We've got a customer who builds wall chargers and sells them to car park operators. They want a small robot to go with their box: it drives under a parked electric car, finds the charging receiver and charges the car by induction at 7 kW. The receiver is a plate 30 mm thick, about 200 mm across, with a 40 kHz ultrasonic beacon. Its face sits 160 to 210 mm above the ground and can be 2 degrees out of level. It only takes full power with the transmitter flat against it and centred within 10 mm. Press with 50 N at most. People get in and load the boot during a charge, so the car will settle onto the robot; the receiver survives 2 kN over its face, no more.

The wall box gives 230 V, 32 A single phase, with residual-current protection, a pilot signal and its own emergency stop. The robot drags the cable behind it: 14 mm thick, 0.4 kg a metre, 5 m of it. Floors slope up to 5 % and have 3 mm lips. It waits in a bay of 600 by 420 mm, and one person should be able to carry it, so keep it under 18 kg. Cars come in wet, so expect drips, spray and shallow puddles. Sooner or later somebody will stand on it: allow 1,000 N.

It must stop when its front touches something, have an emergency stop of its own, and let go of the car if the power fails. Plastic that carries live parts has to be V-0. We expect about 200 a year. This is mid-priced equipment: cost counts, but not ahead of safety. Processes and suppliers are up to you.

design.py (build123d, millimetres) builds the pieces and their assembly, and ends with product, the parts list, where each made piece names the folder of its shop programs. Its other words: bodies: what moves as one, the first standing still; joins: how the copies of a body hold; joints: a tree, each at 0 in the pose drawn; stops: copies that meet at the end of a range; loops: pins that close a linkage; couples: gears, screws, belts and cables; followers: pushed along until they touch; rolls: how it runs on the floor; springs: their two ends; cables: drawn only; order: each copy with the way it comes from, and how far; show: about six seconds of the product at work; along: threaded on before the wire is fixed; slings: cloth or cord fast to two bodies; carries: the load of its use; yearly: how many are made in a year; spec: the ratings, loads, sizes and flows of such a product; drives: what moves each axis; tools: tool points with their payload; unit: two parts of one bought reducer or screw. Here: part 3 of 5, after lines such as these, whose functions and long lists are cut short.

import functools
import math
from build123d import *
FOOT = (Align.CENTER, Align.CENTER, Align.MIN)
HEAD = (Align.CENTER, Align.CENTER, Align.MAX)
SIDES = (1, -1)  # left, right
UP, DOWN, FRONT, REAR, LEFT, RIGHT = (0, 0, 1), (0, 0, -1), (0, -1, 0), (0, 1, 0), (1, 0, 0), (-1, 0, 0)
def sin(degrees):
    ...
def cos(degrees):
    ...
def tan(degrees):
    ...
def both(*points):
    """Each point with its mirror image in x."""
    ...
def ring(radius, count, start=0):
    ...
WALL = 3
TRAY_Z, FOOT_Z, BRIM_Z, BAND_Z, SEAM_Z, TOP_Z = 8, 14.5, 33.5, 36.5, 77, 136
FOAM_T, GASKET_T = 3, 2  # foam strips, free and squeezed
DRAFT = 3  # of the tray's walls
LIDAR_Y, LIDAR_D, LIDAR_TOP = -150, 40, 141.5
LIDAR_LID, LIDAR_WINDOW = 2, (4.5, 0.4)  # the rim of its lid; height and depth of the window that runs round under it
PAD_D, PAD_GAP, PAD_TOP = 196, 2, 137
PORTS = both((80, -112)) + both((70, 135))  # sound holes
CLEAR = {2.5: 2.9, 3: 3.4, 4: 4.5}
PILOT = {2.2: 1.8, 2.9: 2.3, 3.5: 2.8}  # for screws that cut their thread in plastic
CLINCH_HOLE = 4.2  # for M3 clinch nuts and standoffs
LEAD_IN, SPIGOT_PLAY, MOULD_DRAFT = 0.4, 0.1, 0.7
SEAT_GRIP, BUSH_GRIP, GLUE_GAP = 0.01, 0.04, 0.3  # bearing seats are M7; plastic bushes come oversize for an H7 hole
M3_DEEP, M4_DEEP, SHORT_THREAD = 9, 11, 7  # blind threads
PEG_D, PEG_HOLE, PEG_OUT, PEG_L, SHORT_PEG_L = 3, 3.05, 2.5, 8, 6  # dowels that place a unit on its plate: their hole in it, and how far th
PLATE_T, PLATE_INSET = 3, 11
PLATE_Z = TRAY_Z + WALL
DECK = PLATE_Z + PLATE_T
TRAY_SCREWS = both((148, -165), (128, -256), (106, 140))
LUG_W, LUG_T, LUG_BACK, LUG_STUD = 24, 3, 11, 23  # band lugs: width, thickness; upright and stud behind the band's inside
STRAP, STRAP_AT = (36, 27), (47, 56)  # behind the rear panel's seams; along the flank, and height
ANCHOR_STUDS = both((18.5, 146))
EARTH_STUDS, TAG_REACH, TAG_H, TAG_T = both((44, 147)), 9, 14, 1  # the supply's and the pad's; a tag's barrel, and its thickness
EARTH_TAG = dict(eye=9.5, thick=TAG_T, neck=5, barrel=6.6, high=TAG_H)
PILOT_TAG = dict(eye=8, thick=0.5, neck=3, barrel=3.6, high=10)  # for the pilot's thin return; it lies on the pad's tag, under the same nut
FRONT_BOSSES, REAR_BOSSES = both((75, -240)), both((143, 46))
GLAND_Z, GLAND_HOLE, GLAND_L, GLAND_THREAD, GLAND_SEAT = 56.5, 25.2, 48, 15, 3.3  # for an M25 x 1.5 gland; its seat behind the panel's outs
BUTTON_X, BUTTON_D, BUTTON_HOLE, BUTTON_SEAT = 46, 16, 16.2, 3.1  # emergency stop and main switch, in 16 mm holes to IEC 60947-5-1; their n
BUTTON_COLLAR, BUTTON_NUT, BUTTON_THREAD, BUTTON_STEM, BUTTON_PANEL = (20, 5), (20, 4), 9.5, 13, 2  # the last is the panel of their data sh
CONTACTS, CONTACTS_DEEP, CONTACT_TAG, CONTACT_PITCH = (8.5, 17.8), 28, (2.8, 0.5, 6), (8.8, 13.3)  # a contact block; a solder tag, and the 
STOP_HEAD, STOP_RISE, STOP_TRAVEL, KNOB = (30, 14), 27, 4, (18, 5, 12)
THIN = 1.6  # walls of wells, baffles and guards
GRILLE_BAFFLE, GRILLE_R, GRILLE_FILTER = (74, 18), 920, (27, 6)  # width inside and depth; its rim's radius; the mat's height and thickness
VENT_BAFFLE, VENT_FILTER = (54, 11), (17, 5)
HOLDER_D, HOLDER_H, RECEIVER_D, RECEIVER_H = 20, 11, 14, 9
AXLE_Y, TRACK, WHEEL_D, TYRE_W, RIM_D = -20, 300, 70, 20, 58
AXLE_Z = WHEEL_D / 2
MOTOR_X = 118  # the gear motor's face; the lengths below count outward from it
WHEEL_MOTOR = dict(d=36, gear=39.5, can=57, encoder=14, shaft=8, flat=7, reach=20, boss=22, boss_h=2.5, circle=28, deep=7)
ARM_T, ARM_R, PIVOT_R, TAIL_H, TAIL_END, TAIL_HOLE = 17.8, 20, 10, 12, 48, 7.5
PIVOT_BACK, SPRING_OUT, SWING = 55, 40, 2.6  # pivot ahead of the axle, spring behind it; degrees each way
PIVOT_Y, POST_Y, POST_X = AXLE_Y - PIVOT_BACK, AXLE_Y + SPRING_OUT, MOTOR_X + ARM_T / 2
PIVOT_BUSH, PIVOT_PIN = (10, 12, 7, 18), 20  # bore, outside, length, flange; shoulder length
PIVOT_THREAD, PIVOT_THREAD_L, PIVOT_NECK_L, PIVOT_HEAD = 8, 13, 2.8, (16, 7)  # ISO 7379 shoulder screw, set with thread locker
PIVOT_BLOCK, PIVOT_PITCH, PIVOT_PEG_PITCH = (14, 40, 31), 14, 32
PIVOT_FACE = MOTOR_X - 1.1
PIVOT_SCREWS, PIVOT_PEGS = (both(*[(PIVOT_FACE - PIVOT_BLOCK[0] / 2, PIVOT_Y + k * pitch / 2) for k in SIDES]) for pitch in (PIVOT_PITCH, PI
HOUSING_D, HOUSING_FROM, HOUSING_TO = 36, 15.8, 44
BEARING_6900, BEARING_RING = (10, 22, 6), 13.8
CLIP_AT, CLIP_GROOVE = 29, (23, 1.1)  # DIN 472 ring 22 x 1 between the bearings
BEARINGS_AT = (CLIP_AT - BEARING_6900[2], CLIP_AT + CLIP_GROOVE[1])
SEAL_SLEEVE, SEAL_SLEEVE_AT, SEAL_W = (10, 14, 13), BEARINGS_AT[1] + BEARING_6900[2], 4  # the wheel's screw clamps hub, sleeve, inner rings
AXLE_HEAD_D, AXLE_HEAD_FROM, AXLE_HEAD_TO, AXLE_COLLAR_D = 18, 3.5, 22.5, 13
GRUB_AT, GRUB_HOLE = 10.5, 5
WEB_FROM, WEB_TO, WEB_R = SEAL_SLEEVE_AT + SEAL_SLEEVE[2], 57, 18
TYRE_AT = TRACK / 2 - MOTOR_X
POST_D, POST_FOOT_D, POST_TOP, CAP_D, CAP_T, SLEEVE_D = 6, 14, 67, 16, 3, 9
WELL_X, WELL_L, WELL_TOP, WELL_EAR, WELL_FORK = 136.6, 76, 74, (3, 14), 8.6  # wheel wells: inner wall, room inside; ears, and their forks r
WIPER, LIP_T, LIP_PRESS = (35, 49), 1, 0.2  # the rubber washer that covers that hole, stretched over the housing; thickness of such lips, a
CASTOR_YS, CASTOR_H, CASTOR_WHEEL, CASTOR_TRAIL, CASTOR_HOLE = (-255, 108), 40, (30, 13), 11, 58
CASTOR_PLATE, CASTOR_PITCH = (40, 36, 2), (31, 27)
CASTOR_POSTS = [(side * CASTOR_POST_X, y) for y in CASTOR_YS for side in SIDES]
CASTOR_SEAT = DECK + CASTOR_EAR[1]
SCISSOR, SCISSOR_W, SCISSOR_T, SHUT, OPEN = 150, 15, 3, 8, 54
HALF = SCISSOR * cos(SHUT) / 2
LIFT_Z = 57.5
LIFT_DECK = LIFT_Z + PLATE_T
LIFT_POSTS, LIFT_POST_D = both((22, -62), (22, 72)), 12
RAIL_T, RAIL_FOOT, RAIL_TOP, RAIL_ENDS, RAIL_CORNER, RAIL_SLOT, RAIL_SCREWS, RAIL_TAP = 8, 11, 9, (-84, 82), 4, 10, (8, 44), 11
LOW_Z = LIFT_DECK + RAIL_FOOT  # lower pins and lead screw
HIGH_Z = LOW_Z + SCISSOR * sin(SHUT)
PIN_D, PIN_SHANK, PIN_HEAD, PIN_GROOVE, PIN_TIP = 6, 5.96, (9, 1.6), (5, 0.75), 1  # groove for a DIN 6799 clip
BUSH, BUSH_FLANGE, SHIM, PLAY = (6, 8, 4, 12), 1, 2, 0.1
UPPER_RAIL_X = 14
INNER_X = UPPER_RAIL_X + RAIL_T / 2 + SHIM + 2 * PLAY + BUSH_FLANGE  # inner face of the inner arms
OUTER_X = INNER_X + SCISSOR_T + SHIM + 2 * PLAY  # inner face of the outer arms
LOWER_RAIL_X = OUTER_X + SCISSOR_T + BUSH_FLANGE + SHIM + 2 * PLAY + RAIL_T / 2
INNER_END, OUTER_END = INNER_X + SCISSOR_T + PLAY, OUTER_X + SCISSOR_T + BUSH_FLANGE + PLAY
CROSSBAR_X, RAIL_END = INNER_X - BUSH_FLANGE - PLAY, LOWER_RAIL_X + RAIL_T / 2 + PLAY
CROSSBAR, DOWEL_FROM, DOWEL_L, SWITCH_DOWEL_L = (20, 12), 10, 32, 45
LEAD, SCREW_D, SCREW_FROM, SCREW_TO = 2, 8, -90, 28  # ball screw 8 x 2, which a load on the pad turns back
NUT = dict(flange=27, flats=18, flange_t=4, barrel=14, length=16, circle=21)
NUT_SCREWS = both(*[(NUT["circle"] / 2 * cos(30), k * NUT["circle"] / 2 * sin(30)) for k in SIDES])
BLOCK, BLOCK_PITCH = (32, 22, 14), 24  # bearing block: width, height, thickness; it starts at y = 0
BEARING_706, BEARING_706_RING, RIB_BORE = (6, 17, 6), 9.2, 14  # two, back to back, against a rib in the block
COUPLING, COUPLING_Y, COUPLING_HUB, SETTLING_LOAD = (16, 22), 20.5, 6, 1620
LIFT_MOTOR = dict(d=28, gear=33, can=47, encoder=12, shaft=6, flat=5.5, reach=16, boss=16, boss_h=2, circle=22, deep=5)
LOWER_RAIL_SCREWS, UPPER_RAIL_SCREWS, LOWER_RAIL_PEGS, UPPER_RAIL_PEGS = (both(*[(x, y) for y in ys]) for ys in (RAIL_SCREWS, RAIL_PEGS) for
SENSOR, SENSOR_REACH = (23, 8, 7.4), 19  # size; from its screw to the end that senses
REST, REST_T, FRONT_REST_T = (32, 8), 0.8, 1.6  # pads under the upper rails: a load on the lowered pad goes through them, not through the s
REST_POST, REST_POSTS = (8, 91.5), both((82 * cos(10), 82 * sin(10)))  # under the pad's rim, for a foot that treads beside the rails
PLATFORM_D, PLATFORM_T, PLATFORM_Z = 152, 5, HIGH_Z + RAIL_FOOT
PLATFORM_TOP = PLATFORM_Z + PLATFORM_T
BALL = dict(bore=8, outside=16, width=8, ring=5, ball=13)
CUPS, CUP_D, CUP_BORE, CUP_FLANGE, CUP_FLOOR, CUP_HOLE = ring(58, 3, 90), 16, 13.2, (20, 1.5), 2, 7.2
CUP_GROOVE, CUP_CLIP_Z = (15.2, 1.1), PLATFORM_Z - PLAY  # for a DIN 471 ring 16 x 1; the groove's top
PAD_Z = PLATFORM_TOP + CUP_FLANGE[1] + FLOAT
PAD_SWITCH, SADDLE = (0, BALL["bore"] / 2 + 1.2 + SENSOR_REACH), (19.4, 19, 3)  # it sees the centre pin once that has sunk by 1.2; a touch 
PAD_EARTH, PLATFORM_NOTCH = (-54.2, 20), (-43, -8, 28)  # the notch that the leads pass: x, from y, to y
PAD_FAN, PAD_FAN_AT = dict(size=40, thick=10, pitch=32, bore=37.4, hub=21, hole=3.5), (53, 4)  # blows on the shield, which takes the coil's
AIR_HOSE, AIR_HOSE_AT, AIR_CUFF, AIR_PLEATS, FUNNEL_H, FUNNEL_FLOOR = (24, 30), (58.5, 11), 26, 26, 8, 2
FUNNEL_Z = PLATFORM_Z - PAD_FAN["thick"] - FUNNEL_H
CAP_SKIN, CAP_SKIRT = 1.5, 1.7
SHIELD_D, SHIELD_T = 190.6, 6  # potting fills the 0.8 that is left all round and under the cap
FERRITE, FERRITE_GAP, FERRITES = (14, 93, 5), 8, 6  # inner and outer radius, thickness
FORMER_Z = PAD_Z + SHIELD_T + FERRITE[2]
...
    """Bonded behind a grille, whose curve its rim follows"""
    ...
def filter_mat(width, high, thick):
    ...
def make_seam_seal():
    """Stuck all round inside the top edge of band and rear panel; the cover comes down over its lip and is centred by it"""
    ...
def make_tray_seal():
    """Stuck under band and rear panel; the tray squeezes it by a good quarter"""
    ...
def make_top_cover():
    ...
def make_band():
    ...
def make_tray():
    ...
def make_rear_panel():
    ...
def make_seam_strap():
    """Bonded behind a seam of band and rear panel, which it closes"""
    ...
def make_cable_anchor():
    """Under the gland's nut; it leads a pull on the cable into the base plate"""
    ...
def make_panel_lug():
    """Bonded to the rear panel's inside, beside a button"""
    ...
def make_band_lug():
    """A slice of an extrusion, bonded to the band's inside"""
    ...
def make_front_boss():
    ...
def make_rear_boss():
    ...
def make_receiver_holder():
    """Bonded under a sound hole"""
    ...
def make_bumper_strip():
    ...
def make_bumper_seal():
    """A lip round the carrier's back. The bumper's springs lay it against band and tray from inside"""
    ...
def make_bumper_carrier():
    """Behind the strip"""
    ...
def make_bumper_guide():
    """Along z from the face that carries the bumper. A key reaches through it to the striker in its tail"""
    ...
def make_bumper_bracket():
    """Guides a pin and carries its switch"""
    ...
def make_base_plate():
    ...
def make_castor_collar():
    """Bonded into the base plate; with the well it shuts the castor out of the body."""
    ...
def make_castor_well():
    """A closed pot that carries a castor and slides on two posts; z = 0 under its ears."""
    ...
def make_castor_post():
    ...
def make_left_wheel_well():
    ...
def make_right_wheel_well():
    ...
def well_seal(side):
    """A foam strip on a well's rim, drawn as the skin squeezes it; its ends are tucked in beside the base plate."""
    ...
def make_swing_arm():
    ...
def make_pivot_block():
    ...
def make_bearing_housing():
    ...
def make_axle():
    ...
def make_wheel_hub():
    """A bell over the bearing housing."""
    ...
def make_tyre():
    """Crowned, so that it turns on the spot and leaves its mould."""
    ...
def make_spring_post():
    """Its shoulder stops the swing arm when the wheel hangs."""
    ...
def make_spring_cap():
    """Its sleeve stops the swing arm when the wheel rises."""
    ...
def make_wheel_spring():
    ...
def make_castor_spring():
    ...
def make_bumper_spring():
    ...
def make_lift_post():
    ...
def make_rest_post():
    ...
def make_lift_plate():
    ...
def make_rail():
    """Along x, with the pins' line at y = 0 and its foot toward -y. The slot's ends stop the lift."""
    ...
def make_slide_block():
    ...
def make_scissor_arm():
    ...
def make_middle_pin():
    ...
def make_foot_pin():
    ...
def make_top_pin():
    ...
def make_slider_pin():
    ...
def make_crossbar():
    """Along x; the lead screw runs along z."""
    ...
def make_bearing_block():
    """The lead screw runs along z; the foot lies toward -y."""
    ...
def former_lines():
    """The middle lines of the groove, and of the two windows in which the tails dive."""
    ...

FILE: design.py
def make_coil_former():
    groove, windows = former_lines()
    with BuildPart() as former:
        Cylinder(SHIELD_D / 2, FORMER_T, align=FOOT)
        chamfer(former.edges().group_by(Axis.Z)[-1], FORMER_CHAMFER)
        for floor, lines in ((COIL_FLOOR, [Wire(groove)]), (0, windows)):
            with BuildSketch(Plane.XY.offset(floor)):
                for line in lines:
                    SlotArc(line, COIL_GROOVE)
            extrude(amount=FORMER_T, dir=UP, mode=Mode.SUBTRACT)
    return former.part


def make_potting():
    """Between the cap and what it covers; z = 0 is the pad's underside. It also fills the groove and the ferrite's gaps"""
    top, r = PAD_TOP - PAD_Z - CAP_SKIN, PAD_D / 2 - CAP_SKIRT
    taper, stack = (PAD_TOP - PAD_Z) * tan(MOULD_DRAFT), FORMER_Z + FORMER_T - PAD_Z
    with BuildPart() as potting:
        revolve(section((SHIELD_D / 2, 0), (r, 0), (r - taper, top), (0, top), (0, stack), (SHIELD_D / 2 - FORMER_CHAMFER, stack), (SHIELD_D / 2, stack - FORMER_CHAMFER)), Axis.Z)
        fillet(potting.edges().filter_by(GeomType.CIRCLE).group_by(Axis.Z)[-1], 0.6)
    return potting.part


# ================================================================ Cooling and boards
def sink_section():
    """Across the heat sink, fins down; the two thick sides take its screws."""
    gap = (SINK_W - 2 * SINK_SIDE - FINS * FIN_T) / (FINS + 1)
    with BuildSketch() as profile:
        Rectangle(SINK_W, SINK_H, align=(Align.CENTER, Align.MIN))
        with GridLocations(gap + FIN_T, 0, FINS + 1, 1):
            Rectangle(gap, SINK_H - SINK_BASE, align=(Align.CENTER, Align.MIN), mode=Mode.SUBTRACT)
    return profile.sketch


SINK_TAPS = INVERTER_HOLES + DUCT_SCREWS + TRANSISTORS + [DIODE, RECTIFIER]


def make_heat_sink():
    with BuildPart() as sink:
        extrude(Plane.YZ * sink_section(), amount=SINK_L / 2, both=True)
        with Locations(on(0, SINK_FEET, DOWN)):
            tapped(3, M3_DEEP)
        with Locations(on(0, SINK_PEGS, DOWN)):
            peg_seat(PEG_L)
        with Locations(on(SINK_H, SINK_TAPS)):
            tapped(3, SINK_TAP)
    return sink.part


def insulator_outline():
    with BuildSketch() as sheet:
        RectangleRounded(*INSULATOR, 3)
        with Locations(TRANSISTORS + [DIODE, RECTIFIER]):
            Circle(1.6, mode=Mode.SUBTRACT)
    return sheet.sketch


def make_insulator():
    """Filled silicone, 3 W/mK, between the power parts and the earthed sink."""
    with BuildPart() as sheet:
        extrude(insulator_outline(), amount=INSULATOR_T)
    return sheet.part


def sink_flange(side):
    """The lip by which duct or hood is screwed on the sink's end; x = 0 is that end."""
    with BuildPart() as lip:
        with Locations((-side * 4, 0, SINK_H)):
            Box(12, SINK_W, 3, align=FOOT)
        with Locations(on(SINK_H + 3, [(x - side * SINK_L / 2, y) for x, y in DUCT_SCREWS if x * side > 0])):
            blind(CLEAR[3], 3)
    return lip.part


FAN_SCREWS = [(y - SINK_Y + k * FAN_PITCH / 2, FAN_Z - DECK + k * FAN_PITCH / 2) for y in FAN_YS for k in SIDES]  # across and up


def make_fan_duct():
    """Leads the air of both fans into the fins."""
    high, wide, face = FAN + 3, 2 * FAN + 2.5, DUCT_L - 3
    with BuildPart() as duct:
        with BuildSketch(Plane.XZ):
            Polygon((0, 0), (DUCT_L, 0), (DUCT_L, high), (5, high), (0, SINK_H + 3), align=None)
        extrude(amount=wide / 2, both=True)
        with BuildSketch(Plane.XZ):
            Polygon((0, 0), (face, 0), (face, high - DUCT_WALL), (5 + DUCT_WALL, high - DUCT_WALL), (DUCT_WALL, SINK_H), (0, SINK_H), align=None)
        extrude(amount=wide / 2 - DUCT_WALL, both=True, mode=Mode.SUBTRACT)
        add(sink_flange(1))
        with Locations([facing((DUCT_L, y - SINK_Y, FAN_Z - DECK), LEFT) for y in FAN_YS]):
            blind(FAN_BORE, 3)
        with Locations([facing((DUCT_L, y, z), LEFT) for y, z in FAN_SCREWS]):
            Cylinder(4, 9, align=HEAD)
            blind(PILOT[3.5], 9)
    return duct.part


def make_exhaust_hood():
    """Turns the warm air down through the floor, and carries the link board."""
    pillars = on(SINK_H + INVERTER_LIFT, moved(LINK_HOLES, LINK_AT[0] - SINK_X + SINK_L / 2, 0))
    with BuildPart() as hood:
        with Locations(pillars):
            Cylinder(4, 2 * INVERTER_LIFT, align=HEAD)
        for inset, mode in ((0, Mode.ADD), (DUCT_WALL, Mode.SUBTRACT)):
            with BuildSketch(Plane.XZ) as side:
                Rectangle(HOOD_L - inset, SINK_H + DUCT_WALL - inset, align=(Align.MAX, Align.MIN))
                fillet(side.vertices().group_by(Axis.Y)[-1].sort_by(Axis.X)[0], 30 - inset)
            extrude(amount=SINK_W / 2 - inset, both=True, mode=mode)
        add(sink_flange(-1))
        with Locations(pillars):
            blind(4, 6.5)  # for M3 inserts
    return hood.part


def tub_body(size, wall=0.0, top=TUB_H):
    """The room in a board's tub up to top, grown by wall."""
    out, floor = TUB_GAP + wall, TUB_WALL - wall
    with BuildPart() as body:
        with BuildSketch(Plane.XY.offset(floor)):
            RectangleRounded(size[0] + 2 * out, size[1] + 2 * out, TUB_R + 1 + wall)
        extrude(amount=top - floor, taper=-DRAFT)
        fillet(body.edges().group_by(Axis.Z)[0], TUB_R + wall)
    return body.part


def board_tub(size):
    """Bonded on the base plate, with sealant round the standoffs: water on the deck stays off the board."""
    with BuildPart() as tub:
        add(tub_body(size, TUB_WALL))
        add(tub_body(size), mode=Mode.SUBTRACT)
        with Locations(corner_holes(size)):
            Hole(CLEAR[4] / 2)
    return tub.part


def make_input_tub():
    return board_tub(INPUT_BOARD)


def make_capacitor_tub():
    return board_tub(CAPACITOR_BOARD)

def bare_board(size, *holes, tail=0):
    """holes: pairs of a diameter and its places; tail lengthens it toward +y."""
    with BuildPart() as board:
        with BuildSketch():
            with Locations((0, tail / 2)):
                RectangleRounded(size[0], size[1] + tail, 2)
            for d, points in holes:
                with Locations(points):
                    Circle(d / 2, mode=Mode.SUBTRACT)
        extrude(amount=BOARD_T)
    return board.part


POWER_LEGS = [(x + leg, y + TO247_REACH) for x, y in TRANSISTORS + [DIODE] for leg in TO247_LEGS] + [(RECTIFIER[0] + leg, RECTIFIER[1] + GBJ_REACH) for leg in GBJ_LEGS]
BAR_LEGS, SENSE_LEGS = moved(TRANSFORMER_BAR, *TRANSFORMER_AT), moved(TRANSFORMER_PINS, *TRANSFORMER_AT)
LINK_LEGS = [(x, y + k * LINK_PITCH / 2) for x, y in LINK_CAPACITORS for k in SIDES]


def make_inverter_board():
    return bare_board(INVERTER, (3.2, INVERTER_HOLES), (1.6, POWER_LEGS), (2.6, BAR_LEGS), (0.9, SENSE_LEGS), (DEVICE_ACCESS, TRANSISTORS + [DIODE, RECTIFIER]))


def make_link_board():
    return bare_board(LINK_BOARD, (3.2, LINK_HOLES), (2, LINK_LEGS))


def make_input_board():
    return bare_board(INPUT_BOARD, (3.2, corner_holes(INPUT_BOARD)))


def make_capacitor_board():
    return bare_board(CAPACITOR_BOARD, (3.2, corner_holes(CAPACITOR_BOARD)))


def make_motion_board():
    return bare_board(MOTION_BOARD, (3.2, corner_holes(MOTION_BOARD)), (2.7, COMPUTER_HOLES), tail=MOTION_TAIL)


# ================================================================ Standard parts
def socket(af, depth):
    """A hexagon socket at the current locations."""
    add(Solid.extrude(Face(Wire.make_polygon([(*p, 0) for p in ring(af / 2 / cos(30), 6)])), (0, 0, -depth)), mode=Mode.SUBTRACT)


def shank(d, length, start=0.0):
    tip = 0.12 * d
    return [(d / 2, start), (d / 2, tip - length), (d / 2 - tip, -length), (0, -length)]


@functools.cache
def cap_screw(d, length):
    head, af = {3: (5.5, 2.5)}[d]
    with BuildPart() as screw:
        revolve(section((0, d), (head / 2, d), (head / 2, 0), *shank(d, length)), Axis.Z)
        with Locations((0, 0, d)):
            socket(af, 0.55 * d)
    return screw.part


@functools.cache
def button_screw(d, length):
    head, high, af = {2.5: (4.7, 1.4, 1.5), 3: (5.7, 1.65, 2), 4: (7.6, 2.2, 2.5)}[d]
    with BuildPart() as screw:
        with BuildSketch(Plane.XZ):
            with BuildLine():
                RadiusArc((0.4 * d, high), (head / 2, 0.25), d)
                Polyline((head / 2, 0.25), (head / 2, 0), *shank(d, length), (0, high), (0.4 * d, high))
            make_face()
        revolve(axis=Axis.Z)
        with Locations((0, 0, high)):
            socket(af, 0.35 * d)
    return screw.part


@functools.cache
def flat_screw(d, length):
    with BuildPart() as screw:
        revolve(section((0, 0), (1.12 * d, 0), *shank(d, length, -0.62 * d)), Axis.Z)
        with Locations((0, 0, 0)):
            socket({3: 2, 4: 2.5}[d], 0.4 * d)
    return screw.part


@functools.cache
def tapping_screw(d, length):
    head, high = 1.9 * d, 0.7 * d
    with BuildPart() as screw:
        revolve(section((0, high), (0.3 * head, high), (head / 2, 0.65 * high), (head / 2, 0), (d / 2, 0), (d / 2, 0.8 * d - length), (0.1 * d, -length), (0, -length)), Axis.Z)
        with Locations((0, 0, high)):
            Box(d, 0.2 * d, 0.5 * high, align=HEAD, mode=Mode.SUBTRACT)
            Box(0.2 * d, d, 0.5 * high, align=HEAD, mode=Mode.SUBTRACT)
    return screw.part


def shoulder_screw(d, length, thread, thread_l, head, high, relief=2):
    """z = 0 at the shoulder's end."""
    neck = 0.38 * thread
    with BuildPart() as screw:
        revolve(section((0, length + high), (head / 2, length + high), (head / 2, length), (d / 2, length), (d / 2, 0), (neck, 0), (neck, -relief), *shank(thread, thread_l, -relief)), Axis.Z)
        with Locations((0, 0, length + high)):
            socket(d / 2, high / 2)
    return screw.part


def set_screw(d, length):
    with BuildPart() as screw:
        revolve(section((0, 0), *shank(d, length)), Axis.Z)
        with Locations((0, 0, 0)):
            socket(d / 2, 0.4 * d)
    return screw.part


def make_stud():
    with BuildPart() as stud:
        revolve(section((0, 0), (2, 0), (2, 11.5), (1.55, 12), (0, 12)), Axis.Z)
    return stud.part


def dowel(d, length):
    with BuildPart() as pin:
        Cylinder(d / 2, length, align=FOOT)
        chamfer(pin.edges().filter_by(GeomType.CIRCLE), 0.1 * d)
    return pin.part


@functools.cache
def sleeve(bore, outside, length):
    """A washer, spacer, seal or standoff, from z = 0 up."""
    with BuildPart() as part:
        Cylinder(outside / 2, length, align=FOOT)
        Hole(bore / 2)
    return part.part


def hexagon(d, af, high, collar=0.0):
    """A nut or standoff, from z = 0 up."""
    with BuildPart() as nut:
        with BuildSketch():
            RegularPolygon(af / 2, 6, major_radius=False)
        extrude(amount=high)
        if collar:
            Cylinder(af / 2 - 0.2, high + collar, align=FOOT)
        Hole(d / 2)
    return nut.part


def standoff(length):
    """M3, with a stud below and a thread above."""
    with BuildPart() as post:
        with BuildSketch():
            RegularPolygon(2.75, 6, major_radius=False)
        extrude(amount=length)
        Cylinder(1.5, 6, align=HEAD)
        with Locations((0, 0, length)):
            blind(3, min(length - 2, 10))
    return post.part


def make_clinch_nut():
    with BuildPart() as nut:
        revolve(section((1.5, -0.9), (CLINCH_HOLE / 2, -0.9), (CLINCH_HOLE / 2, 0), (3.15, 0), (3.15, 1.5), (1.5, 1.5)), Axis.Z)
    return nut.part


def insert(d, length):
    with BuildPart() as brass:
        Cylinder(d / 2 + 0.5, length, align=HEAD)
        Hole(d / 2)
    return brass.part


@functools.cache
def e_clip(groove, outside):
    """DIN 6799, open toward +x."""
    with BuildPart() as clip:
        with BuildSketch():
            Circle(outside / 2)
            Circle(groove / 2, mode=Mode.SUBTRACT)
            Polygon((0, -0.41 * groove), (0.35 * groove, -0.41 * groove), (outside / 2, -0.5 * groove), (outside / 2, 0.5 * groove), (0.35 * groove, 0.41 * groove), (0, 0.41 * groove), align=None, mode=Mode.SUBTRACT)
        extrude(amount=0.7)
    return clip.part


def make_circlip():
    with BuildPart() as clip:
        with BuildSketch():
            Circle(CLIP_GROOVE[0] / 2)
            with Locations((0.4, 0)):
                Circle(9.3, mode=Mode.SUBTRACT)
            Rectangle(CLIP_GROOVE[0], 5, align=(Align.MIN, Align.CENTER), mode=Mode.SUBTRACT)
        extrude(amount=1)
    return clip.part


def make_cup_clip():
    """DIN 471, open toward -y."""
    inner = CUP_GROOVE[0] / 2
    with BuildPart() as clip:
        with BuildSketch():
            with Locations((0, 0.4)):
                Circle(inner + 1.8)
            Rectangle(10, inner + 2.6, align=(Align.CENTER, Align.MAX))  # lugs
            Circle(inner, mode=Mode.SUBTRACT)
            Rectangle(3.3, CUP_D, align=(Align.CENTER, Align.MAX), mode=Mode.SUBTRACT)
            with Locations(both((3.3, -inner - 1.3))):
                Circle(0.85, mode=Mode.SUBTRACT)
        extrude(amount=1)
    return clip.part


def make_lidar_seal():
    with BuildPart() as seal:
        Torus((LIDAR_BASE[0] + LIDAR_CORD) / 2, LIDAR_CORD / 2)
    return seal.part


def make_hose_clip():
    with BuildPart() as clip:
        add(sleeve(HOSE[1] - 0.1, HOSE[1] + 1.1, 5))
        with PolarLocations(HOSE[1] / 2 + 2.1, 2, 60, 120):  # ears
            Box(4, 0.6, 5, align=FOOT)
    return clip.part


def rest_pad(thick):
    with BuildPart() as pad:
        Box(*REST, thick, align=FOOT)
    return pad.part


def make_lead_tie():
    """Hangs from z = 0, closed round its leads."""
    with BuildPart() as tie:
        Box(12.5, 12.5, 3.2, align=HEAD)
        with BuildSketch(Plane.XZ):
            with Locations((0, -10)):
                SlotOverall(17, 7, rotation=90)
                SlotOverall(15, 5, rotation=90, mode=Mode.SUBTRACT)
        extrude(amount=1.25, both=True)
    return tie.part


def flanged_bush(bore, outside, length, flange):
    """z = 0 under the flange."""
    foot, r = BUSH_FLANGE - length, (outside + BUSH_GRIP) / 2
    with BuildPart() as bush:
        revolve(section((bore / 2 + 0.02, foot), (r - 0.3, foot), (r, foot + 0.5), (r, 0), (flange / 2, 0), (flange / 2, BUSH_FLANGE), (bore / 2 + 0.02, BUSH_FLANGE)), Axis.Z)
    return bush.part


def grommet(hole, wall):
    """Lines a cable's hole in a wall; z = 0 under its flange."""
    return flanged_bush(hole - 2, hole, wall + BUSH_FLANGE, hole + 2)


def make_axle_seal():
    """z = 0 on the air side."""
    r, h, w = SEAL_SLEEVE[1] / 2, (BEARING_6900[1] - SEAL_SLEEVE[1]) / 2, SEAL_W
    case = [(0.93, 0), (1, 0.1), (1, 0.9), (0.93, 1), (0.76, 1), (0.72, 0.95), (0.72, 0.28)]
    lip = [(0.3, 0.28), (0.25, 0.42), (0.3, 0.56), (0.3, 0.76), (0.36, 0.8), (0.36, 0.88), (0.3, 0.95), (0.23, 0.95), (0, 0.72), (0.205, 0.28), (0.22, 0)]
    with BuildPart() as seal:
        with BuildSketch(Plane.XZ):
            with BuildLine():
                Polyline(*[(r + a * h, b * w) for a, b in case], *[(r + a * w, b * w) for a, b in lip], close=True)
            make_face()
            with Locations((r + 0.34 * w, 0.66 * w)):
                Circle(0.07 * w)  # garter spring
        revolve(axis=Axis.Z)
    return seal.part


def make_ball_inner():
    with BuildPart() as ball:
        Sphere(BALL["ball"] / 2 - 0.02)
        Box(BALL["outside"], BALL["outside"], BALL["width"], mode=Mode.INTERSECT)
        Hole(BALL["bore"] / 2 + 0.02)
    return ball.part


def make_ball_outer():
    with BuildPart() as race:
        Cylinder(BALL["outside"] / 2, BALL["ring"])
        Sphere(BALL["ball"] / 2, mode=Mode.SUBTRACT)
    return race.part


def gear_motor(d, gear, can, encoder, shaft, boss, boss_h, circle, deep, **_):
    """Planetary gearbox, motor and encoder behind the face at z = 0, with the socket toward -x."""
    with BuildPart() as motor:
        Cylinder(d / 2, gear, align=HEAD)
        chamfer(motor.edges().filter_by(GeomType.CIRCLE), 0.4)
        Cylinder(d / 2 - 0.1, gear + can, align=HEAD)
        Cylinder(0.45 * d, gear + can + encoder, align=HEAD)
        Cylinder(boss / 2, boss_h, align=FOOT)
        with Locations((-d / 2 + 2, 0, -gear - can - encoder / 2)):
            Box(6, 15, 5)
            with Locations((-1, 0)):
                Box(4, 13, 3.6, mode=Mode.SUBTRACT)
        with PolarLocations(circle / 2, 4, 45):
            blind(3, deep)
        Cylinder(shaft / 2 + 0.1, 2 * deep, mode=Mode.SUBTRACT)
    return motor.part


def motor_shaft(shaft, flat, reach, deep, **_):
    """With its flat toward +y."""
    with BuildPart() as part:
        revolve(section((0, -deep), (shaft / 2, -deep), (shaft / 2, reach - 0.4), (shaft / 2 - 0.4, reach), (0, reach)), Axis.Z)
        with Locations((0, flat, reach)):
            Box(shaft, shaft, 0.75 * reach, align=HEAD, mode=Mode.SUBTRACT)
    return part.part


def make_lead_screw():
    """Along z, which is the robot's y: the ball track, a journal of 6, M6, a drive end of 5."""
    thread_end = COUPLING_Y - 1
    with BuildPart() as screw:
        revolve(section((0, SCREW_FROM), (SCREW_D / 2 - 1, SCREW_FROM), (SCREW_D / 2, SCREW_FROM + 1), (SCREW_D / 2, 0), (3, 0), (3, thread_end), (2.5, thread_end), (2.5, SCREW_TO), (0, SCREW_TO)), Axis.Z)
    return screw.part


def make_lead_nut():
    """z = 0 under the flange."""
    with BuildPart() as nut:
        Cylinder(NUT["flange"] / 2, NUT["flange_t"], align=FOOT)
        Box(NUT["flange"], NUT["flats"], NUT["flange_t"], align=FOOT, mode=Mode.INTERSECT)
        Cylinder(NUT["barrel"] / 2, NUT["length"] - NUT["flange_t"], align=HEAD)
        Hole(SCREW_D / 2)
        with Locations(NUT_SCREWS):
            Hole(CLEAR[3] / 2)
    return nut.part


def make_coupling():
    """A wrap spring on two clamp hubs, bores 5 and 6, whose screws face -y; drawn as one piece"""
    (d, length), hub = COUPLING, COUPLING_HUB
    with BuildPart() as coupling:
        revolve(section((2.5, 0), (d / 2, 0), (d / 2, hub), (d / 2 - 1.5, hub), (d / 2 - 1.5, length - hub), (d / 2, length - hub), (d / 2, length), (3, length), (3, length / 2), (2.5, length / 2)), Axis.Z)
        with Locations([facing((5, -d / 2, z), FRONT) for z in (hub / 2, length - hub / 2)]):
            blind(4, d / 3)
    return coupling.part


def make_castor_plate():
    """z = 0 on its top."""
    with BuildPart() as plate:
        with BuildSketch():
            RectangleRounded(*CASTOR_PLATE[:2], 4)
            with GridLocations(*CASTOR_PITCH, 2, 2):
                Circle(CLEAR[3] / 2, mode=Mode.SUBTRACT)
        extrude(amount=-CASTOR_PLATE[2])
        Cylinder(12, 5, align=HEAD)
        Cylinder(3, 7, align=HEAD)
    return plate.part


def make_castor_fork():
    axle, gap = CASTOR_WHEEL[0] / 2 - CASTOR_H, CASTOR_WHEEL[1] + 1
    with BuildPart() as fork:
        with BuildSketch(Plane.YZ):
            Polygon((-8, -7), (CASTOR_TRAIL - 4, axle - 3), (CASTOR_TRAIL + 4, axle - 3), (CASTOR_TRAIL + 4, axle + 4), (8, -7), align=None)
        extrude(amount=gap / 2 + 1.5, both=True)
        Box(gap, 60, 60, align=HEAD, mode=Mode.SUBTRACT)
        with Locations((0, 0, -5.05)):
            Cylinder(12, 2.5, align=HEAD)
            blind(6.1, 2)
        with Locations((0, CASTOR_TRAIL, axle)):
            Cylinder(2, gap + 5, rotation=(0, 90, 0))
    return fork.part


def make_castor_wheel():
    with BuildPart() as wheel:
        Cylinder(CASTOR_WHEEL[0] / 2, CASTOR_WHEEL[1])
        fillet(wheel.edges().filter_by(GeomType.CIRCLE), 3)
        Hole(2.05)
    return wheel.part


def ferrite(corner=None):
    """Lies along a gap on +x, toward -y."""
    inner, outer, thick = FERRITE
    with BuildPart() as sector:
        with BuildSketch():
            Circle(outer)
            Circle(inner, mode=Mode.SUBTRACT)
            angle = 360 / FERRITES
            apex = Vector(FERRITE_GAP / 2 / tan(angle / 2), -FERRITE_GAP / 2)
            Polygon(apex, apex + (120 * cos(angle), -120 * sin(angle)), apex + (120, 0), align=None, mode=Mode.INTERSECT)
            if corner:
                Polygon(*corner, *[(2 * outer, y) for _, y in reversed(corner)], align=None, mode=Mode.SUBTRACT)
        extrude(amount=thick, dir=UP)
    return sector.part


def folds(inner, outer, first, last, pleats, fold):
    """The outside and the inside of folded pleats between two radii and two heights, from below; fold is the width of a crease."""
    heights = [first + k * (last - first) / (2 * pleats) for k in range(2 * pleats + 1)]
    inside = [(outer - fold if k % 2 else inner, z) for k, z in enumerate(heights)]
    return moved(inside, fold, 0), inside


def make_bellows():
    """Folded; z = 0 under its foot."""
    t, top = BELLOWS_T, PAD_Z - GUTTER_FLOOR
    outside, inside = folds(BELLOWS_IN, BELLOWS_OUT, 2, top - 2, PLEATS, 2.6)
    with BuildPart() as bellows:
        revolve(section((BELLOWS_IN + 1, 0), (FOOT_RING[1], 0), (FOOT_RING[1], t), (BELLOWS_IN + 2, t), *outside, (BELLOWS_IN + 2, top), (TOP_RING[0], top), (TOP_RING[0], top - t),
                        (BELLOWS_IN + 1, top - t), *reversed(inside)), Axis.Z)
        with Locations(on(top, TOP_SCREWS) + on(t, FOOT_SCREWS)):
            blind(CLEAR[3], t)
    return bellows.part


def make_air_hose():
    """Folded; z = 0 on the lift plate, into which its lower cuff is bonded."""
    (bore, outer), cuff, top = (d / 2 for d in AIR_HOSE), AIR_CUFF / 2, FUNNEL_Z - LIFT_DECK
    outside, inside = folds(bore, outer, 1, top - 1, AIR_PLEATS, 1.5)
    with BuildPart() as hose:
        revolve(section((bore, -PLATE_T), (cuff, -PLATE_T), (cuff, 0), (outer, 0), *outside, (outer, top), (cuff, top), (cuff, top + FUNNEL_FLOOR), (bore, top + FUNNEL_FLOOR), *reversed(inside)), Axis.Z)
    return hose.part


def make_gasket():
    """Drawn as the cover squeezes it, from 3 to 2."""
    with BuildPart() as strip:
        add(sleeve(2 * (GUTTER_OUT - WALL), 2 * GUTTER_OUT, TOP_Z))
        add(roof_block(WALL), mode=Mode.INTERSECT)
        add(roof_block(WALL + GASKET_T), mode=Mode.SUBTRACT)
    return strip.part


def make_lidar_base():
    d, high = LIDAR_BASE
    with BuildPart() as base:
        Cylinder(d / 2, high, align=FOOT)
        Cylinder(5, high + 4, align=FOOT)
        with Locations((0, -d / 2, 6)):
            Box(9, 6, 4, mode=Mode.SUBTRACT)  # socket
        with Locations(on(0, LIDAR_SCREWS, DOWN)):
            blind(2.5, 6)
    return base.part


def make_lidar_window():
    """A closed cap, sealed on the base; no water reaches the head inside it."""
    high = LIDAR_TOP - LIDAR_Z - LIDAR_BASE[1]
    with BuildPart() as window:
        Cylinder(LIDAR_D / 2, high, align=FOOT)
        fillet(window.edges().filter_by(GeomType.CIRCLE).group_by(Axis.Z)[-1], 0.8)
        with Locations((0, 0, high - LIDAR_LID - LIDAR_WINDOW[0])):
            add(sleeve(LIDAR_D - 2 * LIDAR_WINDOW[1], LIDAR_D + 1, LIDAR_WINDOW[0]), mode=Mode.SUBTRACT)
        Cylinder(LIDAR_D / 2 - LIDAR_WALL, high - LIDAR_WALL, align=FOOT, mode=Mode.SUBTRACT)
    return window.part


def make_lidar_head():
    with BuildPart() as head:
        Cylinder(LIDAR_D / 2 - LIDAR_WALL - LIDAR_PLAY, LIDAR_TOP - LIDAR_Z - LIDAR_BASE[1] - LIDAR_WALL - LIDAR_PLAY, align=FOOT)
        Cylinder(5.05, 4, align=FOOT, mode=Mode.SUBTRACT)
    return head.part


def make_button_body():
    """Of the emergency stop and of the main switch; z = 0 on the panel's outside, as for their other parts."""
    with BuildPart() as body:
        Cylinder(BUTTON_COLLAR[0] / 2, BUTTON_COLLAR[1], align=FOOT)
        fillet(body.edges().group_by(Axis.Z)[-1], 1.2)
        Cylinder(BUTTON_D / 2, BUTTON_THREAD, align=HEAD)
        Cylinder((BUTTON_STEM + GUIDE_PLAY) / 2, BUTTON_COLLAR[1], align=FOOT, mode=Mode.SUBTRACT)
    return body.part


def make_button_nut():
    d, high = BUTTON_NUT
    with BuildPart() as nut:
        with BuildSketch(Plane.XY.offset(-BUTTON_PANEL)):
            Circle(d / 2)
            with PolarLocations(d / 2, 12):
                Circle(1, mode=Mode.SUBTRACT)
            Circle(BUTTON_D / 2, mode=Mode.SUBTRACT)
        extrude(amount=-high)
    return nut.part


def make_button_contacts():
    """Two contact blocks, which latch on the body's end."""
    with BuildPart() as contacts:
        with BuildSketch(Plane.XY.offset(-BUTTON_THREAD)):
            RectangleRounded(BUTTON_COLLAR[0], BUTTON_COLLAR[0], 2)
        extrude(amount=-6)
        with Locations((0, 0, -CONTACTS_DEEP)):
            with GridLocations(CONTACT_PITCH[0], 0, 2, 1):
                Box(*CONTACTS, CONTACTS_DEEP - BUTTON_THREAD, align=FOOT)
            with GridLocations(*CONTACT_PITCH, 2, 2):
                Box(*CONTACT_TAG, align=HEAD)
    return contacts.part


def make_stop_head():
    d, high = STOP_HEAD
    with BuildPart() as head:
        with Locations((0, 0, STOP_RISE)):
            Cylinder(d / 2, high, align=HEAD)
            fillet(head.edges().group_by(Axis.Z)[-1], high / 2)
            fillet(head.edges().group_by(Axis.Z)[0], 1.5)
            Cylinder(BUTTON_STEM / 2, STOP_RISE - STOP_TRAVEL, align=HEAD)
    return head.part


def make_main_knob():
    with BuildPart() as knob:
        Cylinder(BUTTON_STEM / 2, BUTTON_COLLAR[1] + 1, align=FOOT)
        with Locations((0, 0, BUTTON_COLLAR[1] + GUIDE_PLAY)):
            Cylinder(KNOB[0] / 2 + 0.5, 3, align=FOOT)
        with BuildSketch(Plane.XY.offset(BUTTON_COLLAR[1] + GUIDE_PLAY)):
            SlotOverall(*KNOB[:2], rotation=90)
        extrude(amount=KNOB[2])
        fillet(knob.edges().group_by(Axis.Z)[-1], 1.2)
    return knob.part


def make_receiver():
    with BuildPart() as receiver:
        Cylinder(RECEIVER_D / 2, RECEIVER_H, align=HEAD)
        Box(6, 4, RECEIVER_H + 4, align=HEAD)  # socket
    return receiver.part


def proximity_switch():
    """z = 0 under its screw. The end switches sense upward at their -x end, the pad switch out of that end."""
    with BuildPart() as switch:
        with Locations((-SENSOR_REACH, 0)):
            Box(*SENSOR, align=(Align.MIN, Align.CENTER, Align.MIN))
        Hole(1.6)
    return switch.part


def make_thermistor():
    """z = 0 under its head."""
    af, head, stud = THERMISTOR
    with BuildPart() as probe:
        with BuildSketch():
            RegularPolygon(af / 2, 6, major_radius=False)
        extrude(amount=head)
        Cylinder(2, stud, align=HEAD)
    return probe.part


def make_switch_case():
    length, high, thick = SWITCH
    with BuildPart() as case:
        with Locations((0, high / 2 - 2.9)):
            Box(length, high, thick, align=FOOT)
        with Locations([(x, -2.9 - 3.2, thick / 2) for x in (-SWITCH_TAGS, 0.8, SWITCH_TAGS)]):
            Box(0.5, 6.4, 3.2)  # terminals
        with Locations(both((SWITCH_PITCH / 2, 0))):
            Hole(1.175)
        with Locations((*LEVER_HINGE, thick / 2)):
            Cylinder(0.65, 3.8, mode=Mode.SUBTRACT)
    return case.part


def make_switch_lever():
    with BuildPart() as lever:
        with Locations(Location((*LEVER_HINGE, SWITCH[2] / 2), (0, 0, LEVER_RISE))):
            Cylinder(0.6, 3.6)
            Box(LEVER_L, 0.3, 3.6, align=(Align.MIN, Align.CENTER, Align.CENTER))
    return lever.part


def fan_frame(size, thick, pitch, bore, hub, hole):
    """z = 0 on the outlet face."""
    with BuildPart() as frame:
        with BuildSketch():
            RectangleRounded(size, size, 4)
            Circle(bore / 2, mode=Mode.SUBTRACT)
            with GridLocations(pitch, pitch, 2, 2):
                Circle(hole / 2, mode=Mode.SUBTRACT)
        extrude(amount=thick)
        Cylinder(hub / 2, 0.12 * thick, align=FOOT)
        with PolarLocations((hub + bore) / 4, 3):
            Box((bore - hub) / 2 + 1.5, 2.5, 0.12 * thick, align=FOOT)
        Cylinder(4, 0.6 * thick, align=FOOT)
    return frame.part


def fan_rotor(thick, bore, hub, **_):
    with BuildPart() as rotor:
        with Locations((0, 0, 0.12 * thick + 0.1)):
            Cylinder(hub / 2, 0.84 * thick, align=FOOT)
        with PolarLocations((hub + bore) / 4 - 1, 7), Locations((0, 0, 0.56 * thick)):
            Box((bore - hub) / 2 - 1, 0.64 * thick, 1, rotation=(50, 0, 0))
        Cylinder(4.05, 0.6 * thick + 0.1, align=FOOT, mode=Mode.SUBTRACT)
    return rotor.part


def power_package(size, hole_y, legs, reach):
    """Lies on the sink with its screw at the origin and its legs bent up through the board."""
    width, length, thick = size
    with BuildPart() as part:
        with Locations((0, length / 2 - hole_y)):
            Box(width, length, thick, align=FOOT)
        Hole(1.8)
        with Locations([(x, length - hole_y, 2) for x in legs]):
            Box(1.1, reach - length + hole_y + 0.3, 0.6, align=(Align.CENTER, Align.MIN, Align.MIN))
        with Locations([(x, reach, 2) for x in legs]):
            Box(1.1, 0.6, INVERTER_LIFT + BOARD_T - 1, align=FOOT)
    return part.part


def make_link_capacitor():
    with BuildPart() as can:
        Cylinder(LINK_CAPACITOR[0] / 2, LINK_CAPACITOR[1], align=FOOT)
        with Locations([(0, k * LINK_PITCH / 2) for k in SIDES]):
            Cylinder(0.75, 3.5, align=HEAD)
    return can.part


def make_transformer():
    with BuildPart() as transformer:
        Box(*TRANSFORMER, align=FOOT)
        for d, points in ((2.3, TRANSFORMER_BAR), (0.6, TRANSFORMER_PINS)):
            with Locations(points):
                Cylinder(d / 2, 3, align=HEAD)
    return transformer.part


def make_supply():
    length, width, high = SUPPLY
    with BuildPart() as supply:
        Box(length, width, high, align=FOOT)
        with Locations(on(high, both((length / 2 - 5, 0)))):  # the terminals' steps
            Box(10, width, 22, align=HEAD, mode=Mode.SUBTRACT)
        with Locations((0, 0, high)), GridLocations(8, 26, 9, 2):  # vents
            Box(3, 20, 1, align=HEAD, mode=Mode.SUBTRACT)
        with Locations(on(0, SUPPLY_HOLES, DOWN)):
            blind(3, 4)
    return supply.part


def make_choke():
    with BuildPart() as choke:
        Cylinder(CHOKE[0] / 2, CHOKE[1], align=FOOT)
        fillet(choke.edges().filter_by(GeomType.CIRCLE).group_by(Axis.Z)[-1], 4)
        with Locations(facing((0, 0, 0), DOWN)):
            blind(4, 11)
    return choke.part


def flanged_case(width, length, high):
    """z = 0 under its flanges."""
    with BuildPart() as case:
        with BuildSketch():
            RectangleRounded(width, FLANGE_L, 4)
            with Locations(FILTER_HOLES):
                Circle(CLEAR[4] / 2, mode=Mode.SUBTRACT)
        extrude(amount=1)
        with BuildSketch():
            RectangleRounded(width, length, 3)
        extrude(amount=high)
    return case.part


def make_filter():
    """A pair of terminals at each end, and an earth stud."""
    with BuildPart() as can:
        add(flanged_case(*FILTER))
        with Locations([(x, y, FILTER_TERMINAL_Z) for x, y in FILTER_TERMINALS]):
            Box(8, 20, 14)
        with Locations(facing(FILTER_EARTH, REAR)):
            Cylinder(2, FILTER_EARTH_L, align=FOOT)
    return can.part


def make_battery():
    """Two keyed sockets at its rear end."""
    with BuildPart() as battery:
        add(flanged_case(*BATTERY))
        with Locations([(x, BATTERY[1] / 2, FILTER_TERMINAL_Z) for x in BATTERY_SOCKETS]):
            Box(7, 8, 10)
    return battery.part


def make_computer():
    with BuildPart() as computer:
        add(bare_board(COMPUTER, (2.7, COMPUTER_HOLES)))
        with Locations((0, -8, BOARD_T)):
            Box(28, 28, 8, align=FOOT)  # processor under its sink
        with Locations([(x, COMPUTER[1] / 2 - 8, BOARD_T) for x in (-18, 0, 18)]):
            Box(14, 18, 14, align=FOOT)  # sockets
    return computer.part


def make_gland():
    """z = 0 on the panel."""
    with BuildPart() as gland:
        with BuildSketch():
            RegularPolygon(15, 6, major_radius=False)
        extrude(amount=7.2)
        revolve(section((0, -GLAND_THREAD), (12.5, -GLAND_THREAD), (12.5, 10), (14, 10), (14, 21), (10.5, 24), (8.5, GLAND_L), (0, GLAND_L)), Axis.Z)
        with Locations((0, 0, 16)):  # saddle clamp
            Box(42, 9, 8)
        with Locations([facing((side * 17, 0, 16), REAR) for side in SIDES]):
            Cylinder(3, 14)
        Hole(7.1)
    return gland.part


def ring_tag(eye, thick, neck, barrel, high):
    """A ring terminal for M4, with its barrel bent upright."""
    with BuildPart() as tag:
        with BuildSketch():
            Circle(eye / 2)
            Rectangle(TAG_REACH, neck, align=(Align.MAX, Align.CENTER))
            Circle(2.15, mode=Mode.SUBTRACT)
        extrude(amount=thick)
        with Locations((-TAG_REACH, 0)):
            Cylinder(barrel / 2, high, align=FOOT)
    return tag.part


# ================================================================ Assembly
MID_Z = (LOW_Z + HIGH_Z) / 2
INVERTER_Z, COMPUTER_Z = SINK_TOP + INVERTER_LIFT, BOARD_Z + BOARD_T + COMPUTER_LIFT
DEVICE_Z = SINK_TOP + INSULATOR_T
PINS = [(-HALF, LOW_Z), (0, MID_Z), (HALF, HIGH_Z)]  # y, z along an inner arm; an outer arm has their mirror image


def drives(out=0.0, along=0.0, across=0.0, turn=(0, 0, 0)):
    """A place in the left and in the right drive: outward from the motor's face, rearward along the arm, across it."""
    return [facing((side * MOTOR_X, AXLE_Y, AXLE_Z), (side, 0, 0), REAR) * Location((along, across, out), turn) for side in SIDES]


def paired(*places):
    """Lists of a left and a right place, sorted so that all left ones come first."""
    return [pair[k] for k in (0, 1) for pair in places]


def sideways(x, y, z, way=1, x_dir=REAR):
    """A left and a right place whose z points outward, or inward with way = -1."""
    return [facing((side * x, y, z), (side * way, 0, 0), x_dir) for side in SIDES]


def on_screw(y, way=REAR):
    return facing((0, y, LOW_Z), way, RIGHT if way == REAR else LEFT)


def on_sink(z, points, way=UP):
    return on(z, moved(points, SINK_X, SINK_Y), way)


def guides(y, way=REAR):
    return [facing((side * GUIDE_X, y, GUIDE_Z), way, DOWN) for side in SIDES]


def copies(places, piece):
    return [place * piece for place in places]


if __name__ == "__main__":
    motor_circle, lift_circle = (ring(unit["circle"] / 2, 4, 45) for unit in (WHEEL_MOTOR, LIFT_MOTOR))
    castors = [(0, y) for y in CASTOR_YS]
    castor_holes = [(i * CASTOR_PITCH[0] / 2, y + k * CASTOR_PITCH[1] / 2) for y in CASTOR_YS for i in SIDES for k in SIDES]
    holders = [under_cover(*port) for port in PORTS]
    switches = [Location((side * GUIDE_X + SWITCH_ASIDE, SWITCH_Y, SWITCH_Z), (0, 0, 180)) for side in SIDES]
    fans = [facing((FAN_X, y, FAN_Z), LEFT, REAR) for y in FAN_YS]
    computer_holes, link_holes = moved(COMPUTER_HOLES, *MOTION_AT), moved(LINK_HOLES, *LINK_AT)
    screw_bearings, saddle = [on_screw(0), on_screw(BLOCK[2] - BEARING_706[2])], facing((*PAD_SWITCH, PLATFORM_Z), DOWN, REAR)
    pad_fan, pad_stack = facing((*PAD_FAN_AT, PLATFORM_Z), DOWN, LEFT), Location((0, 0, FORMER_Z), (0, 0, COIL_START))
    earth_nuts = on(DECK + TAG_T, EARTH_STUDS[:1]) + on(DECK + TAG_T + PILOT_TAG["thick"], EARTH_STUDS[1:]) + on(DECK + TAG_T, [FILTER_EARTH_STUD]) + [FILTER_TAG * Pos(0, 0, TAG_T)]
    left_first = functools.partial(sorted, reverse=True)
    arm_bush, thrust_washer, pin_clip = flanged_bush(*BUSH), sleeve(6.1, 12, SHIM), e_clip(5, 11)
    transistor = power_package(TO247, 6.2, TO247_LEGS, TO247_REACH)
    assembly = Compound(children=[
        Location((0, 0, PLATE_Z)) * make_base_plate(),  # Base plate-1
        *copies(on(PLATE_Z, STUDS), make_stud()),  # Stud
        *copies(on(PLATE_Z, BOARD_POSTS), sleeve(3, CLINCH_HOLE, BOARD_Z - PLATE_Z)),  # Board standoff
        *copies(on(DECK, TRAY_SCREWS), make_clinch_nut()),  # Tray nut
        *copies(on(DECK + PLATE_T, ANCHOR_STUDS) + on(DECK + LUG_T, LUG_STUDS + PANEL_STUDS) + earth_nuts, hexagon(4, 7, 3.2, 1.8)),  # Stud nut
        *copies(on(DECK, EARTH_STUDS) + on(PAD_Z, [PAD_EARTH], DOWN) + [facing((*FILTER_EARTH_STUD, DECK), UP, RIGHT), FILTER_TAG], ring_tag(**EARTH_TAG)),  # Earth tag
        PILOT_PLACE * ring_tag(**PILOT_TAG),  # Pilot tag-1

        # covers
        Location() * make_top_cover(),  # Top cover-1
        *copies(vent_places(), make_vent_baffle()),  # Vent baffle
        *copies(vent_places(), filter_mat(VENT_BAFFLE[0], *VENT_FILTER)),  # Vent filter
        *copies(on(DECK, FRONT_BOSSES), make_front_boss()),  # Front boss
        *copies(on(DECK, REAR_BOSSES), make_rear_boss()),  # Rear boss
        *copies(on(DECK, FRONT_BOSSES + REAR_BOSSES, DOWN), insert(4, 8)),  # Boss insert
        *copies(on(PLATE_Z, FRONT_BOSSES + REAR_BOSSES, DOWN), flat_screw(4, 10)),  # Cover screw
        *copies(holders, make_receiver_holder()),  # Receiver holder
        *copies([place * Pos(0, 0, RECEIVER_H - HOLDER_H) for place in holders], make_receiver()),  # Ultrasonic receiver
        Location() * make_band(),  # Band-1
        *copies(lug_places(), make_band_lug()),  # Band lug
        Location() * make_seam_seal(),  # Seam seal-1
        Location() * make_rear_panel(),  # Rear panel-1
        *copies([flank_plane(side).location * Pos(STRAP_AT[0], STRAP_AT[1] - SEAM_Z, -2 * WALL if side > 0 else WALL) for side in SIDES], make_seam_strap()),  # Seam strap
        *copies(panel_lug_places(), make_panel_lug()),  # Panel lug
        *copies(grille_places(), make_grille_baffle()),  # Grille baffle
        *copies(grille_places(), filter_mat(GRILLE_BAFFLE[0], *GRILLE_FILTER)),  # Grille filter
        STOP_PLACE * make_button_body(),  # Emergency stop body-1
        STOP_PLACE * make_stop_head(),  # Emergency stop head-1
        STOP_PLACE * Pos(0, 0, BUTTON_PANEL - BUTTON_SEAT) * make_button_nut(),  # Emergency stop nut-1
        STOP_PLACE * make_button_contacts(),  # Emergency stop contacts-1
        MAIN_PLACE * make_button_body(),  # Main switch body-1
        MAIN_PLACE * make_main_knob(),  # Main switch knob-1
        MAIN_PLACE * Pos(0, 0, BUTTON_PANEL - BUTTON_SEAT) * make_button_nut(),  # Main switch nut-1
        MAIN_PLACE * make_button_contacts(),  # Main switch contacts-1
        GLAND_PLACE * make_gland(),  # Cable gland-1
        Location() * make_cable_anchor(),  # Cable anchor-1
        ANCHOR_PLACE * Pos(0, 0, -PLATE_T - 6) * hexagon(25, 32, 6),  # Gland nut-1
        Location() * make_tray(),  # Tray-1
        Location() * make_tray_seal(),  # Tray seal-1
        *copies(on(TRAY_Z, TRAY_SCREWS, DOWN), flat_screw(3, 8)),  # Tray screw
        # bumper
        Location() * make_bumper_carrier(),  # Bumper carrier-1
        Location() * make_bumper_strip(),  # Bumper strip-1
        Location() * make_bumper_seal(),  # Bumper seal-1
        *copies(guides(CARRIER_SEAT, FRONT), button_screw(3, 12)),  # Bumper screw
        *copies(guides(CARRIER_BACK), make_bumper_guide()),  # Bumper guide
        *copies(guides(CARRIER_BACK + GUIDE_COLLAR[1]), make_bumper_spring()),  # Bumper spring
        *copies(guides(GUIDE_END - GUIDE_TIP), pin_clip),  # Guide clip
        *copies(guides(GUIDE_END + STRIKER_OUT - STRIKER_L, FRONT), set_screw(3, STRIKER_L)),  # Striker
        *copies(on(DECK, both((GUIDE_X, GUIDE_FACE))), make_bumper_bracket()),  # Bumper bracket
        *copies(on(DECK, GUIDE_FEET, DOWN), insert(3, 6)),  # Bracket insert
        *copies(on(PLATE_Z, GUIDE_FEET, DOWN), flat_screw(3, 8)),  # Bracket screw
        *copies(switches, make_switch_case()),  # Bumper switch
        *copies(switches, make_switch_lever()),  # Switch lever
        *copies([place * Pos(k * SWITCH_PITCH / 2, 0, SWITCH[2]) for place in switches for k in SIDES], tapping_screw(2.2, 13)),  # Switch screw
        # castors
        *copies(on(DECK, castors), make_castor_collar()),  # Castor collar
        *copies(on(DECK, castors), make_castor_well()),  # Castor well
        *copies(on(CASTOR_H, castor_holes, DOWN), insert(3, 6)),  # Castor insert
        *copies(on(DECK, CASTOR_POSTS), make_castor_post()),  # Castor post
        *copies(on(PLATE_Z, CASTOR_POSTS, DOWN), flat_screw(4, 8)),  # Castor post screw
        *copies(on(CASTOR_SEAT, CASTOR_POSTS[2:]), make_castor_spring()),  # Castor spring
        *copies(on(CASTOR_H, castors), make_castor_plate()),  # Castor plate
        *copies(on(CASTOR_H, castors), make_castor_fork()),  # Castor fork
        *copies([facing((0, y + CASTOR_TRAIL, CASTOR_WHEEL[0] / 2), LEFT) for y in CASTOR_YS], make_castor_wheel()),  # Castor wheel
        *copies(on(CASTOR_H - CASTOR_PLATE[2], castor_holes, DOWN), button_screw(3, 8)),  # Castor screw
        # wheel drives
        *copies(drives(), make_swing_arm()),  # Swing arm
        *copies(paired(drives(0, -PIVOT_BACK, turn=(180, 0, 0)), drives(ARM_T, -PIVOT_BACK)), flanged_bush(*PIVOT_BUSH)),  # Pivot bush
        *copies([Location((side * (PIVOT_FACE - PIVOT_BLOCK[0] / 2), PIVOT_Y, DECK), (0, 0, 90 - side * 90)) for side in SIDES], make_pivot_block()),  # Pivot block
        *copies(on(DECK - PEG_OUT, left_first(PIVOT_PEGS)), dowel(PEG_D, PEG_L)),  # Pivot dowel
        *copies(on(PLATE_Z, PIVOT_SCREWS, DOWN), flat_screw(4, 12)),  # Pivot block screw
        *copies(sideways(PIVOT_FACE, PIVOT_Y, AXLE_Z), shoulder_screw(PIVOT_BUSH[0], PIVOT_PIN, PIVOT_THREAD, PIVOT_THREAD_L, *PIVOT_HEAD, PIVOT_NECK_L)),  # Pivot screw
        *copies(drives(), gear_motor(**WHEEL_MOTOR)),  # Wheel motor
        *copies(drives(), motor_shaft(**WHEEL_MOTOR)),  # Wheel motor shaft
        *copies(drives(), make_bearing_housing()),  # Bearing housing
        *copies(paired(*[drives(HOUSING_TO, *p) for p in motor_circle]), cap_screw(3, 50)),  # Housing screw
        *copies(drives(CLIP_AT + 0.05), make_circlip()),  # Circlip
        *copies(paired(*map(drives, BEARINGS_AT)), sleeve(BEARING_RING + 0.1, *BEARING_6900[1:])),  # Wheel bearing outer
        *copies(paired(*map(drives, BEARINGS_AT)), sleeve(BEARING_6900[0], BEARING_RING, BEARING_6900[2])),  # Wheel bearing inner
        *copies(drives(HOUSING_TO, turn=(180, 0, 0)), make_axle_seal()),  # Axle seal
        *copies(drives(), make_axle()),  # Axle
        *copies(drives(CLIP_AT), sleeve(BEARING_6900[0] + 0.1, AXLE_COLLAR_D, CLIP_GROOVE[1])),  # Axle shim
        *copies(drives(SEAL_SLEEVE_AT), sleeve(*SEAL_SLEEVE)),  # Seal sleeve
        *copies(drives(GRUB_AT, 0, AXLE_HEAD_D / 2, (-90, 0, 0)), set_screw(4, 6)),  # Set screw
        *copies(drives(), make_wheel_hub()),  # Wheel hub
        *copies(drives(TYRE_AT), make_tyre()),  # Tyre
        *copies(drives(WEB_TO), sleeve(4.3, 12, 1)),  # Wheel washer
        *copies(drives(WEB_TO + 1), button_screw(4, 10)),  # Wheel screw
        Location() * make_left_wheel_well(),  # Left wheel well-1
        Location() * make_right_wheel_well(),  # Right wheel well-1
        Location() * well_seal(1),  # Left well seal-1
        Location() * well_seal(-1),  # Right well seal-1
        *copies(drives(WELL_X + THIN - LIP_PRESS - MOTOR_X), sleeve(*WIPER, LIP_T)),  # Housing seal
        *copies(on(DECK, both((POST_X, POST_Y))), make_spring_post()),  # Spring post
        *copies(on(PLATE_Z, both((POST_X, POST_Y)), DOWN), flat_screw(4, 8)),  # Spring post screw
        *copies(on(AXLE_Z + TAIL_H / 2, both((POST_X, POST_Y))) + on(CASTOR_SEAT, CASTOR_POSTS[:2]), make_wheel_spring()),  # Wheel spring
        *copies(on(POST_TOP, both((POST_X, POST_Y))), make_spring_cap()),  # Spring cap
        *copies(on(POST_TOP + CAP_T, both((POST_X, POST_Y))), button_screw(3, 10)),  # Spring cap screw
        # lift
        *copies(on(DECK, LIFT_POSTS), make_lift_post()),  # Lift post
        *copies(on(LIFT_DECK, LIFT_POSTS) + on(PLATE_Z, LIFT_POSTS, DOWN), flat_screw(4, 12)),  # Lift post screw
        *copies(on(DECK, REST_POSTS), make_rest_post()),  # Rest post
        *copies(on(PLATE_Z, REST_POSTS, DOWN), flat_screw(4, 8)),  # Rest post screw
        Location((0, 0, LIFT_Z)) * make_lift_plate(),  # Lift plate-1
        *copies([facing((side * LOWER_RAIL_X, 0, LOW_Z), LEFT, REAR) for side in SIDES] + [facing((side * UPPER_RAIL_X, 0, HIGH_Z), RIGHT, REAR) for side in SIDES], make_rail()),  # Rail
        *copies(on(LIFT_Z, LOWER_RAIL_SCREWS, DOWN) + on(PLATFORM_TOP, UPPER_RAIL_SCREWS), flat_screw(3, 12)),  # Rail screw
        *copies(on(LIFT_DECK - PEG_OUT, left_first(LOWER_RAIL_PEGS)) + on(PLATFORM_Z + PEG_OUT, left_first(UPPER_RAIL_PEGS), DOWN), dowel(PEG_D, SHORT_PEG_L)),  # Rail dowel
        *copies(sideways(INNER_X + SCISSOR_T, 0, MID_Z, -1, (0, cos(SHUT), sin(SHUT))) + sideways(OUTER_X, 0, MID_Z, x_dir=(0, cos(SHUT), -sin(SHUT))), make_scissor_arm()),  # Scissor arm
        *copies(paired(*[sideways(INNER_X, y, z, -1) for y, z in PINS]) + paired(*[sideways(OUTER_X + SCISSOR_T, -y, z) for y, z in PINS]), arm_bush),  # Arm bush
        *copies(sideways(INNER_END, 0, MID_Z) + sideways(OUTER_END, HALF, LOW_Z) + sideways(UPPER_RAIL_X + RAIL_T / 2 + PLAY, HALF, HIGH_Z), thrust_washer),  # Thrust washer
        *copies(sideways(OUTER_END, 0, MID_Z), make_middle_pin()),  # Middle pin
        *copies(sideways(RAIL_END, HALF, LOW_Z), make_foot_pin()),  # Foot pin
        facing((0, HALF, HIGH_Z), LEFT) * make_top_pin(),  # Top pin-1
        facing((0, -HALF, HIGH_Z), LEFT) * make_slider_pin(),  # Slider pin-1
        *copies(sideways(CROSSBAR_X, 0, MID_Z, -1, DOWN) + sideways(OUTER_X - PLAY, HALF, LOW_Z, -1, DOWN) + sideways(INNER_END, HALF, HIGH_Z, x_dir=FRONT) + sideways(OUTER_END, -HALF, HIGH_Z), pin_clip),  # Pin clip
        *copies(sideways(LOWER_RAIL_X - RAIL_T / 2 - PLAY, -HALF, LOW_Z) + sideways(UPPER_RAIL_X + RAIL_T / 2 + PLAY, -HALF, HIGH_Z, -1), make_slide_block()),  # Slide block
        on_screw(-HALF) * make_crossbar(),  # Crossbar-1
        facing((DOWEL_FROM, -HALF, LOW_Z), LEFT) * dowel(PIN_D, SWITCH_DOWEL_L),  # Switch dowel-1
        facing((-DOWEL_FROM, -HALF, LOW_Z), RIGHT) * dowel(PIN_D, DOWEL_L),  # Crossbar dowel-1
        on_screw(-HALF - CROSSBAR[1] / 2, FRONT) * make_lead_nut(),  # Lead nut-1
        *copies([on_screw(-HALF - CROSSBAR[1] / 2 - NUT["flange_t"], FRONT) * Pos(*p) for p in NUT_SCREWS], cap_screw(3, 12)),  # Lead nut screw
        on_screw(0) * make_lead_screw(),  # Lead screw-1
        on_screw(0) * make_bearing_block(),  # Bearing block-1
